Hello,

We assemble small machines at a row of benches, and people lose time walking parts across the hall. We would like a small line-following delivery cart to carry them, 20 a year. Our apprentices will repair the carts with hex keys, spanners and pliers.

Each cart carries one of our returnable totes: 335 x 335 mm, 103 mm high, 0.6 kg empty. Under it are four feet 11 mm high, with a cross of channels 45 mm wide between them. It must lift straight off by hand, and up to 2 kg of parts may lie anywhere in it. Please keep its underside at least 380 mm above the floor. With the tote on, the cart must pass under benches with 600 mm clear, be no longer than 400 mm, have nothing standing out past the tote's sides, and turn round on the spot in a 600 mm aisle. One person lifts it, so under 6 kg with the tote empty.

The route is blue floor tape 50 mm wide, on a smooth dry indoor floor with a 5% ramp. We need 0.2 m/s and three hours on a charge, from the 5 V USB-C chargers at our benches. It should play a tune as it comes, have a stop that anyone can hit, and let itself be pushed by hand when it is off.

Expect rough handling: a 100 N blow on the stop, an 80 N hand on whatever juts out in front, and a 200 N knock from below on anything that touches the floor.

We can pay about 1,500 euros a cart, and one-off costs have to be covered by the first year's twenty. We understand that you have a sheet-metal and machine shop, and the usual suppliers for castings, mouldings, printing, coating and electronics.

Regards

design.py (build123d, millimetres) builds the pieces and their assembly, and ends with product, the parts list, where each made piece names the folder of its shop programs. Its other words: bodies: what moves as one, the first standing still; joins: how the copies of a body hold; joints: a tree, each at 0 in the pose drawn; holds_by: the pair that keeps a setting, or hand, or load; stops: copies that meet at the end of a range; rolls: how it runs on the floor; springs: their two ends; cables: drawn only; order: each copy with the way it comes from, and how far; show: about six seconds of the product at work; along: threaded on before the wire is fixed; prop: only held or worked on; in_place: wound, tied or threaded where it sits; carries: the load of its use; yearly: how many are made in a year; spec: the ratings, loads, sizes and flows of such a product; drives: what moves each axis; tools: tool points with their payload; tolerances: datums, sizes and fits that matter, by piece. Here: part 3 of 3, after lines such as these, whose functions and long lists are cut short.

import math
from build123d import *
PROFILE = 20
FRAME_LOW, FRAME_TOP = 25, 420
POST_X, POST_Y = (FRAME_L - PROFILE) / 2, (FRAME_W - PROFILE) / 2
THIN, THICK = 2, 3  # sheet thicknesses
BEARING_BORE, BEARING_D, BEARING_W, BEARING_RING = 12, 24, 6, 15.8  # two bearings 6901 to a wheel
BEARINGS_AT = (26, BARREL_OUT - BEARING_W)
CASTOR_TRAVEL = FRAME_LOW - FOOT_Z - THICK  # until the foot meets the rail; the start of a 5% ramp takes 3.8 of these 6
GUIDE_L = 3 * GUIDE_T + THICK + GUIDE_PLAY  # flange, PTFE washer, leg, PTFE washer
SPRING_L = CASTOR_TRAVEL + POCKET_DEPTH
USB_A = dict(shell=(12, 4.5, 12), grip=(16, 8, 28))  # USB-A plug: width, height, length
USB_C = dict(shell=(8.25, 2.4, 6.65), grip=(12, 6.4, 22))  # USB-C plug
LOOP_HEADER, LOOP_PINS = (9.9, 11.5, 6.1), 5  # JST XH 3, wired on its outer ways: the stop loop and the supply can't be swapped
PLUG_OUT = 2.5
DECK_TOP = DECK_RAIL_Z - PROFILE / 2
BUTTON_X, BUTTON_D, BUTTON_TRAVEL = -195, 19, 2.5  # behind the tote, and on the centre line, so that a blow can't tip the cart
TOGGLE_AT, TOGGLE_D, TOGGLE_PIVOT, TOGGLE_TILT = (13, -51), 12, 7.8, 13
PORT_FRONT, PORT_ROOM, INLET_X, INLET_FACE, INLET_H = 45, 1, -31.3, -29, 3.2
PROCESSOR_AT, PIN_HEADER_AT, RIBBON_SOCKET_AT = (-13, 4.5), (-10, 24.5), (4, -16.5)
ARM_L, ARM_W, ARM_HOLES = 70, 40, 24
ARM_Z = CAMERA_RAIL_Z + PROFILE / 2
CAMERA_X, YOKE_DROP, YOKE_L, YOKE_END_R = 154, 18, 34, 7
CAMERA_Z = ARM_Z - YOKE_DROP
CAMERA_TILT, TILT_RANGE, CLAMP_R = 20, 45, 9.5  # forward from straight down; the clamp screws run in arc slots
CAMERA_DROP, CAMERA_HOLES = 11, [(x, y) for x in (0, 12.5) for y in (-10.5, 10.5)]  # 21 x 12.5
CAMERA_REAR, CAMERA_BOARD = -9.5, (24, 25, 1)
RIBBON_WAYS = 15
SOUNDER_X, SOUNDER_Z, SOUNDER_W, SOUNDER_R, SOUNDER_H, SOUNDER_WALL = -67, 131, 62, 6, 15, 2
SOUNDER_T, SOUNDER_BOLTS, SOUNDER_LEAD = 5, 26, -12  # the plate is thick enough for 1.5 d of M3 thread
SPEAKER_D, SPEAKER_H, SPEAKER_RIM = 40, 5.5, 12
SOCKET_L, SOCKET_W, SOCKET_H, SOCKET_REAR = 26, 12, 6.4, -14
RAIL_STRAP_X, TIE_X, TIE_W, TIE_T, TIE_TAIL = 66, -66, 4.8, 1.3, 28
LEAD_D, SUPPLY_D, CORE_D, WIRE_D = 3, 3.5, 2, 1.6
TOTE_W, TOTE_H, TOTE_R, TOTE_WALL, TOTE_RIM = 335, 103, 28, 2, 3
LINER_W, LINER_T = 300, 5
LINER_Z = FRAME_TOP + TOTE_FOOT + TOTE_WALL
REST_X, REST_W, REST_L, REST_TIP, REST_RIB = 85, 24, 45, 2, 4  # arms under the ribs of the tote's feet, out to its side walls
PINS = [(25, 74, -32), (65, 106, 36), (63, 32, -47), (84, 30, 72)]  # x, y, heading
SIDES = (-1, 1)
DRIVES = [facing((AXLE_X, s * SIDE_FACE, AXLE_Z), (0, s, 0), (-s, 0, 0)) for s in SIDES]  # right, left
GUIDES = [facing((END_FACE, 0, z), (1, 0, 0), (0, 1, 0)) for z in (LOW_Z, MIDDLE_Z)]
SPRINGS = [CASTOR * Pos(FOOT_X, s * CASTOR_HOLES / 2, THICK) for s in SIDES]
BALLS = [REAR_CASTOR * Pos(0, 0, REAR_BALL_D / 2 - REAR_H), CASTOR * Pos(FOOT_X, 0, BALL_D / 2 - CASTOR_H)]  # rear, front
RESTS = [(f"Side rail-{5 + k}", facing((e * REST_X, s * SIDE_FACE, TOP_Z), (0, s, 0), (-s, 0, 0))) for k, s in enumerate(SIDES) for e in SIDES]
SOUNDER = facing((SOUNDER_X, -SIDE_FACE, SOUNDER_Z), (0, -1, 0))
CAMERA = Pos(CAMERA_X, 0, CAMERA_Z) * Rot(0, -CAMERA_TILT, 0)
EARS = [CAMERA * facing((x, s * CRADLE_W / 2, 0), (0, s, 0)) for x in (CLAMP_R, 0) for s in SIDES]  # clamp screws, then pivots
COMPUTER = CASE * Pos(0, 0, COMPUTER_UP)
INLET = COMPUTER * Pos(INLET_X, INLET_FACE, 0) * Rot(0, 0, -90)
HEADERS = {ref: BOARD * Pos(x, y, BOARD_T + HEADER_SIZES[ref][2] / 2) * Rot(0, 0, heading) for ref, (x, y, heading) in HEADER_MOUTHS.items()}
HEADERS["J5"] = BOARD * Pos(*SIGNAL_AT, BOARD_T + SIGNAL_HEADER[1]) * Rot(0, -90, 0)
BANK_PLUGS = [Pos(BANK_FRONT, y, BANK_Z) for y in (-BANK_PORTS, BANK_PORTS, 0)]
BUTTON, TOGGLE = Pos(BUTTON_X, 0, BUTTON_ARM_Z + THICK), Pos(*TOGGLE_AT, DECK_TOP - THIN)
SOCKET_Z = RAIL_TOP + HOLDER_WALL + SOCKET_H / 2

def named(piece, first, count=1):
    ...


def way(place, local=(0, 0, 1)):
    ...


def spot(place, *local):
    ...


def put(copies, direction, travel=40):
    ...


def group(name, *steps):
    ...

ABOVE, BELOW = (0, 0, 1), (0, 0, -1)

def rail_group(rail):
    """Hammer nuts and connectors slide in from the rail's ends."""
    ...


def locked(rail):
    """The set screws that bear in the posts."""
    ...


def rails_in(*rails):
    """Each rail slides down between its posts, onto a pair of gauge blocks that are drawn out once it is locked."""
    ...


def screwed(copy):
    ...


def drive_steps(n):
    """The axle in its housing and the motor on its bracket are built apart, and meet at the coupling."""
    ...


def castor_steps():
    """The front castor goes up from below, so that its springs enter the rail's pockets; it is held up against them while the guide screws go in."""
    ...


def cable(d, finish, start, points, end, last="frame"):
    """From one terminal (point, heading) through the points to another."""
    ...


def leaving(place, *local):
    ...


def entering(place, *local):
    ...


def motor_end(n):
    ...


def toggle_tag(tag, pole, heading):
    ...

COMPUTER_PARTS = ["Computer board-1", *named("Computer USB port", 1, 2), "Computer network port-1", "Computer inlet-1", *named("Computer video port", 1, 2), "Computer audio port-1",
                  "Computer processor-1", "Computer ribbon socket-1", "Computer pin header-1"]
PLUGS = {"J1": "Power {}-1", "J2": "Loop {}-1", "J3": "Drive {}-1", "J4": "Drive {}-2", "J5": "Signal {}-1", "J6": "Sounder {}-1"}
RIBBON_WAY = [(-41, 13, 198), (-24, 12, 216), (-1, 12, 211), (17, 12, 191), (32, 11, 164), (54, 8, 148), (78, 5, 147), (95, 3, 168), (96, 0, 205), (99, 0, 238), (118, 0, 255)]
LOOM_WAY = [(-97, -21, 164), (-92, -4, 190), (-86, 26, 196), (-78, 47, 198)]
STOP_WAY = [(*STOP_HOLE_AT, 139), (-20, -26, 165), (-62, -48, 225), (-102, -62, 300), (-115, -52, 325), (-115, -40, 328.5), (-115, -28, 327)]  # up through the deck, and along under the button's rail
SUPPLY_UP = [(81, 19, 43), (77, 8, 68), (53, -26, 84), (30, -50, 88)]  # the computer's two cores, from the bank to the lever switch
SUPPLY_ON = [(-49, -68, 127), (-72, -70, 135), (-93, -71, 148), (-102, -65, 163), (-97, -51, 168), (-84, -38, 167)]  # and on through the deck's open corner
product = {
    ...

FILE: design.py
    # A plug's "press" is the grip of its spring contacts, and a strap's "tie" is its hook-and-loop closure
    "joins": [
        *[[f"Tyre-{n}", f"Wheel-{n}", "glue"] for n in (1, 2)],
        *[[dowel, f"Bearing housing-{n}", "press"] for n in (1, 2) for dowel in named("Dowel", 2 * n - 1, 2)],
        *[[insert, "Camera cradle-1", "press"] for insert in named("Tilt insert", 1, 4)],  # knurled and set with heat
        *[[nut, "Camera yoke-1", "press"] for nut in named("Clinch nut", 1, 4)],  # the sheet flows into the nut's groove
        *[[part, "Computer board-1", "solder"] for part in COMPUTER_PARTS[1:]],
        *[[strap, held, "tie"] for strap in named("Bank strap", 1, 2) for held in ("Power bank-1", "Bottom plate-1")],
        *[[plug, "Power bank-1", "press"] for plug in ("USB A plug-1", "USB A plug-2", "USB C plug-1")],
        ["USB C plug-2", "Computer inlet-1", "press"],
        ["Loom socket-1", "Computer pin header-1", "press"],
        *[[name.format("header"), "Driver board-1", "solder"] for name in PLUGS.values()],
        *[[name.format("plug"), name.format("header"), "press"] for name in PLUGS.values()],
        ["Speaker-1", "Sounder case-1", "glue"],
        ["Sounder grommet-1", "Sounder plate-1", "snap"], ["Grommet-1", "Driver shelf-1", "snap"], ["Grommet-2", "Deck-1", "snap"], ["Grommet-3", "Deck-1", "snap"],
        ["Charging socket-1", "Socket holder-1", "glue"],
        ["Tape-1", "Side rail-3", "glue"], ["Tape-2", "Side rail-4", "glue"],
        ["Rail strap-1", "Side rail-3", "tie"], ["Cable tie-1", "Side rail-4", "tie"], ["Cable tie-2", "Cross rail-9", "tie"],
        *[["Tote-1", rail, "rests"] for rail in ("Side rail-5", "Side rail-6", "Cross rail-6", "Cross rail-7", *named("Tote rest", 1, len(RESTS)))],
        ["Liner-1", "Tote-1", "rests"],
        *[[pin, "Liner-1", "rests"] for pin in named("Load pin", 1, len(PINS))],
    ],
    "joints": [
        *[{"name": name, "type": "hinge", "on": "frame", "moves": name, "at": spot(place, 0, 0, BEARINGS_AT[1]), "axis": [0, 1, 0]} for name, place in zip(("right wheel", "left wheel"), DRIVES)],
        {"name": "castor travel", "type": "slide", "on": "frame", "moves": "castor slide", "at": spot(GUIDES[0], 0, 0, GUIDE_L / 2), "axis": [0, 0, 1], "range": [0, CASTOR_TRAVEL]},
        *[{"name": f"{end} castor", "type": "hinge", "on": body, "moves": f"{end} ball", "at": spot(place, 0, 0, 0), "axis": [0, 1, 0]}
          for end, body, place in zip(("rear", "front"), ("frame", "castor slide"), BALLS)],
        {"name": "camera tilt", "type": "hinge", "on": "frame", "moves": "camera", "at": [CAMERA_X, 0, CAMERA_Z], "axis": [0, -1, 0],
         "range": [-CAMERA_TILT, TILT_RANGE - CAMERA_TILT], "holds_by": ["Tilt screw-1", "Camera yoke-1"]},
        {"name": "stop button", "type": "slide", "on": "frame", "moves": "button", "at": spot(BUTTON, 0, 0, 2), "axis": [0, 0, -1], "range": [0, BUTTON_TRAVEL],
         "holds_by": ["Stop button cap-1", "Stop button-1"]},
        {"name": "motor switch", "type": "hinge", "on": "frame", "moves": "lever", "at": spot(TOGGLE, 0, 0, TOGGLE_PIVOT), "axis": [0, 1, 0], "range": [0, 2 * TOGGLE_TILT],
         "holds_by": ["Switch lever-1", "Motor switch-1"]},
    ],
    "stops": [
        *[{"joint": "camera tilt", "at": end, "between": ["Tilt screw-1", "Camera yoke-1"]} for end in (-CAMERA_TILT, TILT_RANGE - CAMERA_TILT)],
        {"joint": "castor travel", "at": 0, "between": ["Castor bracket-1", "Guide bush-1"]},
        {"joint": "castor travel", "at": CASTOR_TRAVEL, "between": ["Castor bracket-1", "Castor rail-1"]},
    ],
    "springs": [{"copy": f"Castor spring-{k + 1}", "from": ["castor slide", spot(place, 0, 0, 0)], "to": ["frame", spot(place, 0, 0, SPRING_L)]} for k, place in enumerate(SPRINGS)],
    # 38 rpm on 100 mm tyres is 0.2 m/s. Rated: 0.5 A; peak: stalled, 1 A. Loaded, speeding up at 0.3 m/s2 takes 0.11 N m a wheel, 0.196 on a 5% slope
    "drives": [{"joint": name, "by": [f"Gear motor-{n}", f"Gear motor shaft-{n}"], "rated": 0.2, "peak": 0.4, "speed": 228} for n, name in ((1, "right wheel"), (2, "left wheel"))],
    "rolls": {"along": [1, 0, 0], "wheels": [["right wheel", "Tyre-1"], ["left wheel", "Tyre-2"], ["rear castor", "Rear castor ball-1"]]},
    "tolerances": {
        "Bearing housing": {"general": "ISO 2768-mK", "features": [{"at": [0, 0, z + BEARING_W / 2], "size": "H7"} for z in BEARINGS_AT]},
        "Hub": {"general": "ISO 2768-mK", "features": [{"at": [BEARING_BORE / 2, 0, BEARINGS_AT[1] + BEARING_W / 2], "size": "js6"}]},
    },
    # The tote lifts off by hand. Rails and rests carry it out to its walls, so the rated load may lie anywhere in it
    "tools": [{"on": "Liner-1", "at": [0, 0, LINER_Z + LINER_T], "payload_kg": 2}],
    "carries": [{"on": ["Tote-1"], "newtons": 20}],
    # Supply rails, all from the power bank, with a common ground:
    #   5 V 3 A, left output: one pole of the lever switch, then the computer, whose memory card is mounted read-only and bears being switched off.
    #     The computer feeds the camera through the ribbon, and 3.3 V to both encoders through the loom, J5, J3 and J4.
    #   5 V 3 A, right output: USB lead to J1 (2 ways), resettable fuse, J2 (3 ways; the switch's other pole and the stop button in series), soft start,
    #     two MOSFET bridges of 3 A for motors that stall at 1 A, sounder switch, and the logic's own rail, which is held to 5.6 V.
    #     A motor whose current peaks over 0.67 A for some seconds halts both, at any pulse width.
    #     A 2 A relay joins the motors to the bridges only while the cart is enabled and the rail is under 5.9 V, so it may be wheeled by hand.
    # Right motor and encoder: bridge R, relay, J3, six-core lead. Left motor and encoder: bridge L, relay, J4, six-core lead.
    # Direction, pulse width, heartbeat, encoder channels, stop sense and tone: J5, loom, the computer's pin header. Speaker: J6, two wires.
    # The charging lead runs from the socket on the right rail to the bank's USB-C input.
    "cables": [
        cable(LEAD_D, "black rubber", leaving(BANK_PLUGS[0], USB_A["grip"][2], 0, 0),
              [(82, -22, 44), (74, -32, 64), (40, -44, 73), (-20, -52, 74), (-66, -56, 74), (-80, -62, 83), (-82, -68, 94), (-82, -78, 116)], entering(HEADERS["J1"], PLUG_OUT, 0, 0)),
        cable(CORE_D, "red rubber", leaving(BANK_PLUGS[1], USB_A["grip"][2], -1.2, 0), [*SUPPLY_UP, (16, -56, 96)], toggle_tag(1, 0, ABOVE)),
        cable(CORE_D, "red rubber", toggle_tag(0, 0, BELOW), [(-4, -59, 101), (-26, -65, 108), *SUPPLY_ON], entering(INLET, USB_C["grip"][2], 1.2, INLET_H / 2)),
        cable(CORE_D, "black rubber", leaving(BANK_PLUGS[1], USB_A["grip"][2], 1.2, 0),
              [*[(x + 1.5, y + 1, z - 1.5) for x, y, z in SUPPLY_UP], (2, -62, 93), (-27, -63, 105), *[(x, y + 2, z - 1.5) for x, y, z in SUPPLY_ON]],
              entering(INLET, USB_C["grip"][2], -1.2, INLET_H / 2)),
        cable(SUPPLY_D, "black rubber", ([SOCKET_REAR + SOCKET_L, -POST_Y, SOCKET_Z], [1, 0, 0]),
              [(31, -88, 156.5), (37, -88, 156), (54, -90, 156.5), (68, -90, 160.5), (81, -82, 163), (87, -62, 154), (68, -19, 143), (50, 7, 142), (31, 8, 142), (20, -10, 142), (6, -25, 142),
               (-9, -41, 146), (-28, -45, 151), (-40, -44, 138), (-41, -40, 110), (-36, -35, 86), (-14, -20, 76), (24, -3, 70), (62, 0, 62), (76, 0, 46)], entering(BANK_PLUGS[2], USB_C["grip"][2], 0, 0)),
        cable(LEAD_D, "black rubber", leaving(HEADERS["J3"], PLUG_OUT, 0, 0), [(-39, -22, 115), (-33, -14, 88), (-8, -9, 66), (13, -17, 59)], motor_end(1)),
        cable(LEAD_D, "black rubber", leaving(HEADERS["J4"], PLUG_OUT, 0, 0),
              [(-40, 22, 126), (-47, 53, 125), (-74, 80, 123), (-92, 103, 132), (-93, 108, 151), (-82, 100, 162), (TIE_X, 95, 161.5), (-20, 95, 162), (22, 84, 163), (41, 90, 160), (75, 87, 157),
               (92, 98, 164), (101, 105, 156), (95, 107, 130), (66, 62, 103), (38, 18, 76), (23, 20, 60)], motor_end(2)),
        cable(WIRE_D, "red rubber", leaving(HEADERS["J2"], PLUG_OUT, -LOOP_PINS / 2, 0), [(-38, -53, 116), (-14, -50, 96), (8, -46, 97)], toggle_tag(1, 1, ABOVE)),
        cable(WIRE_D, "red rubber", toggle_tag(0, 1, BELOW),
              [(0, -38, 97), (-9, -27, 94), (-12.75, -22.5, 103), *[(x + 1.5, y, z) for x, y, z in STOP_WAY], (-128, -13, 321), (-158, -3, 305), (-181, 0, 300)], (spot(BUTTON, 4.75, 0, -37), ABOVE)),
        cable(WIRE_D, "red rubber", (spot(BUTTON, -4.75, 0, -37), BELOW),
              [(-192, -3, 296), (-163, -10, 299), (-128, -20, 319), *[(x - 1.5, y, z) for x, y, z in reversed(STOP_WAY)], (-22.25, -22.5, 103), (-25, -28, 95), (-31, -42, 102), (-35, -48, 120)],
              entering(HEADERS["J2"], PLUG_OUT, LOOP_PINS / 2, 0)),
        *[cable(WIRE_D, colour, leaving(HEADERS["J6"], PLUG_OUT, s, 0), [(SOUNDER_X + s, -88, 121)], (spot(SOUNDER, 2 * s, SOUNDER_LEAD, SOUNDER_T + SPEAKER_RIM - 4), (0, -1, 0)))
          for s, colour in zip(SIDES, ("black rubber", "red rubber"))],
        # the loom's 14 cores in two bundles
        *[cable(d, colour, leaving(HEADERS["J5"], PLUG_OUT, -2 * k, 0), [(x + 2 * k, y, z - k) for x, y, z in LOOM_WAY], (spot(COMPUTER, PIN_HEADER_AT[0] - 8 + 5 * k, PIN_HEADER_AT[1], 16.5), BELOW))
          for k, d, colour in ((-1, WIRE_D, "red rubber"), (1, SUPPLY_D, "black rubber"))],
        *[cable(1, "white plastic", (spot(COMPUTER, RIBBON_SOCKET_AT[0], RIBBON_SOCKET_AT[1] + k, 5.5), ABOVE), [(x, y + k, z) for x, y, z in RIBBON_WAY],
                (spot(CAMERA, CAMERA_REAR, k, 1.2 - CAMERA_DROP), way(CAMERA, (1, 0, 0))), "camera") for k in range(-(RIBBON_WAYS // 2), RIBBON_WAYS // 2 + 1)],
    ],
    "order": [
        {"put": named("Post", 1, 4)},
        *rails_in("Axle rail-1", "Axle rail-2", "Cross rail-1", "Castor rail-1"),
        put("Bottom plate-1", BELOW), *screwed("Bottom plate-1"),
        put("Power bank-1", ABOVE), {"put": named("Bank strap", 1, 2), "in_place": "tied"},
        put(["USB A plug-1", "USB A plug-2", "USB C plug-1"], (1, 0, 0), 15),
        *rails_in("Side rail-1", "Side rail-2", "Cross rail-2", "Cross rail-3"),
        group("driver", {"put": ["Driver board-1"]}, put([name.format("header") for name in PLUGS.values()], ABOVE)),
        group("shelf", {"put": ["Driver shelf-1"]}, put("Grommet-1", ABOVE), put(named("Driver standoff", 1, 4), ABOVE), put(named("Driver screw", 1, 4), BELOW),
              put("@driver", ABOVE), put(named("Driver screw", 5, 4), ABOVE)),
        put("@shelf", ABOVE), *screwed("Driver shelf-1"),
        *drive_steps(1), *drive_steps(2),
        *[put(name.format("plug"), way(HEADERS[ref], (1, 0, 0)), 12) for ref, name in PLUGS.items()],
        rail_group("Side rail-3"), rail_group("Side rail-4"),
        group("deck", {"put": ["Deck-1"]}, put(named("Grommet", 2, 2), ABOVE),
              {"put": ["Motor switch-1", "Switch lever-1"], "path": [[0, 0, -12.2], [5.5, 0, -24]]}, {"put": ["Switch nut-1"], "path": [[0, 0, 10.2], [-5.5, 0, 24]]},
              put("Computer case-1", ABOVE), put(named("Computer standoff", 1, 4), ABOVE), put(named("Case screw", 1, 4), BELOW),
              put(COMPUTER_PARTS, ABOVE), put(named("Computer screw", 1, 4), ABOVE), put("Loom socket-1", ABOVE), put("USB C plug-2", (0, -1, 0), 15),
              put("@side rail-3", ABOVE), put("@side rail-4", ABOVE), *screwed("Deck-1")),
        put("@deck", ABOVE, FRAME_TOP - DECK_TOP + 50), *locked("Side rail-3"), *locked("Side rail-4"),
        *rails_in("Cross rail-4", "Cross rail-5", "Cross rail-8", "Cross rail-9"), *castor_steps(),
        group("camera", {"put": ["Camera cradle-1"]}, *[put(f"Tilt insert-{k + 1}", way(place), 10) for k, place in enumerate(EARS)],
              put(["Camera board-1", "Camera lens-1"], way(CAMERA, BELOW)), put(named("Camera screw", 1, 4), way(CAMERA, BELOW))),
        group("camera arm", {"put": ["Camera yoke-1"]}, put(named("Clinch nut", 1, 4), BELOW), put("Camera plate-1", ABOVE), put(named("Yoke screw, thread lock", 1, 4), ABOVE),
              put("@camera", BELOW), *[put(f"{piece}-{k + 1}", way(place), 15) for k, place in enumerate(EARS) for piece in ("Wave washer", "Tilt screw")]),
        put("@camera arm", ABOVE, 50), *screwed("Camera plate-1"),
        group("stop arm", {"put": ["Stop plate-1"]}, put(["Stop button-1", "Stop button cap-1"], ABOVE, 50), put("Button nut-1", BELOW)),
        put("@stop arm", ABOVE, 50), *screwed("Stop plate-1"),
        *rails_in("Side rail-5", "Side rail-6", "Cross rail-6", "Cross rail-7"),
        group("sounder plate", {"put": ["Sounder plate-1"]}, put("Sounder grommet-1", (0, -1, 0), 15)),
        put("@sounder plate", (0, -1, 0)), *screwed("Sounder plate-1"),
        group("sounder", {"put": ["Sounder case-1"]}, put("Speaker-1", (0, 1, 0))),
        put("@sounder", (0, -1, 0)), put(named("Sounder screw, thread lock", 1, 4), (0, -1, 0)),
        put("Socket holder-1", (0, -1, 0)), *screwed("Socket holder-1"), put("Charging socket-1", (1, 0, 0), 20),
        {"put": named("Tape", 1, 2), "in_place": "wound"}, {"put": ["Rail strap-1", "Cable tie-1", "Cable tie-2"], "in_place": "tied"},
        *[step for stop in named("Tote stop", 1, 4) for step in (put(stop, ABOVE), *screwed(stop))],
        *[step for k, (_, place) in enumerate(RESTS) for step in (put(f"Tote rest-{k + 1}", way(place), 15), *screwed(f"Tote rest-{k + 1}"))],
        put("Tote-1", ABOVE), put("Liner-1", ABOVE, 100), put(named("Load pin", 1, len(PINS)), ABOVE, 100),
    ],
    # The camera's tilt is set by hand, with its clamp screws slackened, and stays fixed while the cart runs
    "show": [
        {"move": {"motor switch": 2 * TOGGLE_TILT, "camera tilt": 15}, "seconds": 0.7},
        {"move": {"roll": 400}, "seconds": 2},
        {"move": {"camera tilt": -15}, "seconds": 0.6},
        {"move": {"roll": 0, "camera tilt": 0}, "seconds": 2},
        {"move": {"stop button": BUTTON_TRAVEL}, "seconds": 0.5},
    ],
    "spec": {"grams": 5400, "size": [None, TOTE_W, FRAME_TOP + TOTE_H], "volts": 5, "watts": 8, "run_hours": 3,
             "loads": [{"on": "Stop button-1", "newtons": 100, "way": BELOW},
                       {"on": "Camera plate-1", "newtons": 80, "way": BELOW, "at": [CAMERA_X + ARM_HOLES / 2, 0, ARM_Z + THICK]},
                       *[{"on": castor, "newtons": 200, "way": ABOVE} for castor in ("Castor housing-1", "Rear castor housing-1")],
                       {"on": "Tote rest-1", "newtons": 30, "way": BELOW, "at": spot(RESTS[0][1], 0, PROFILE / 2, REST_L - REST_TIP)}]},
}
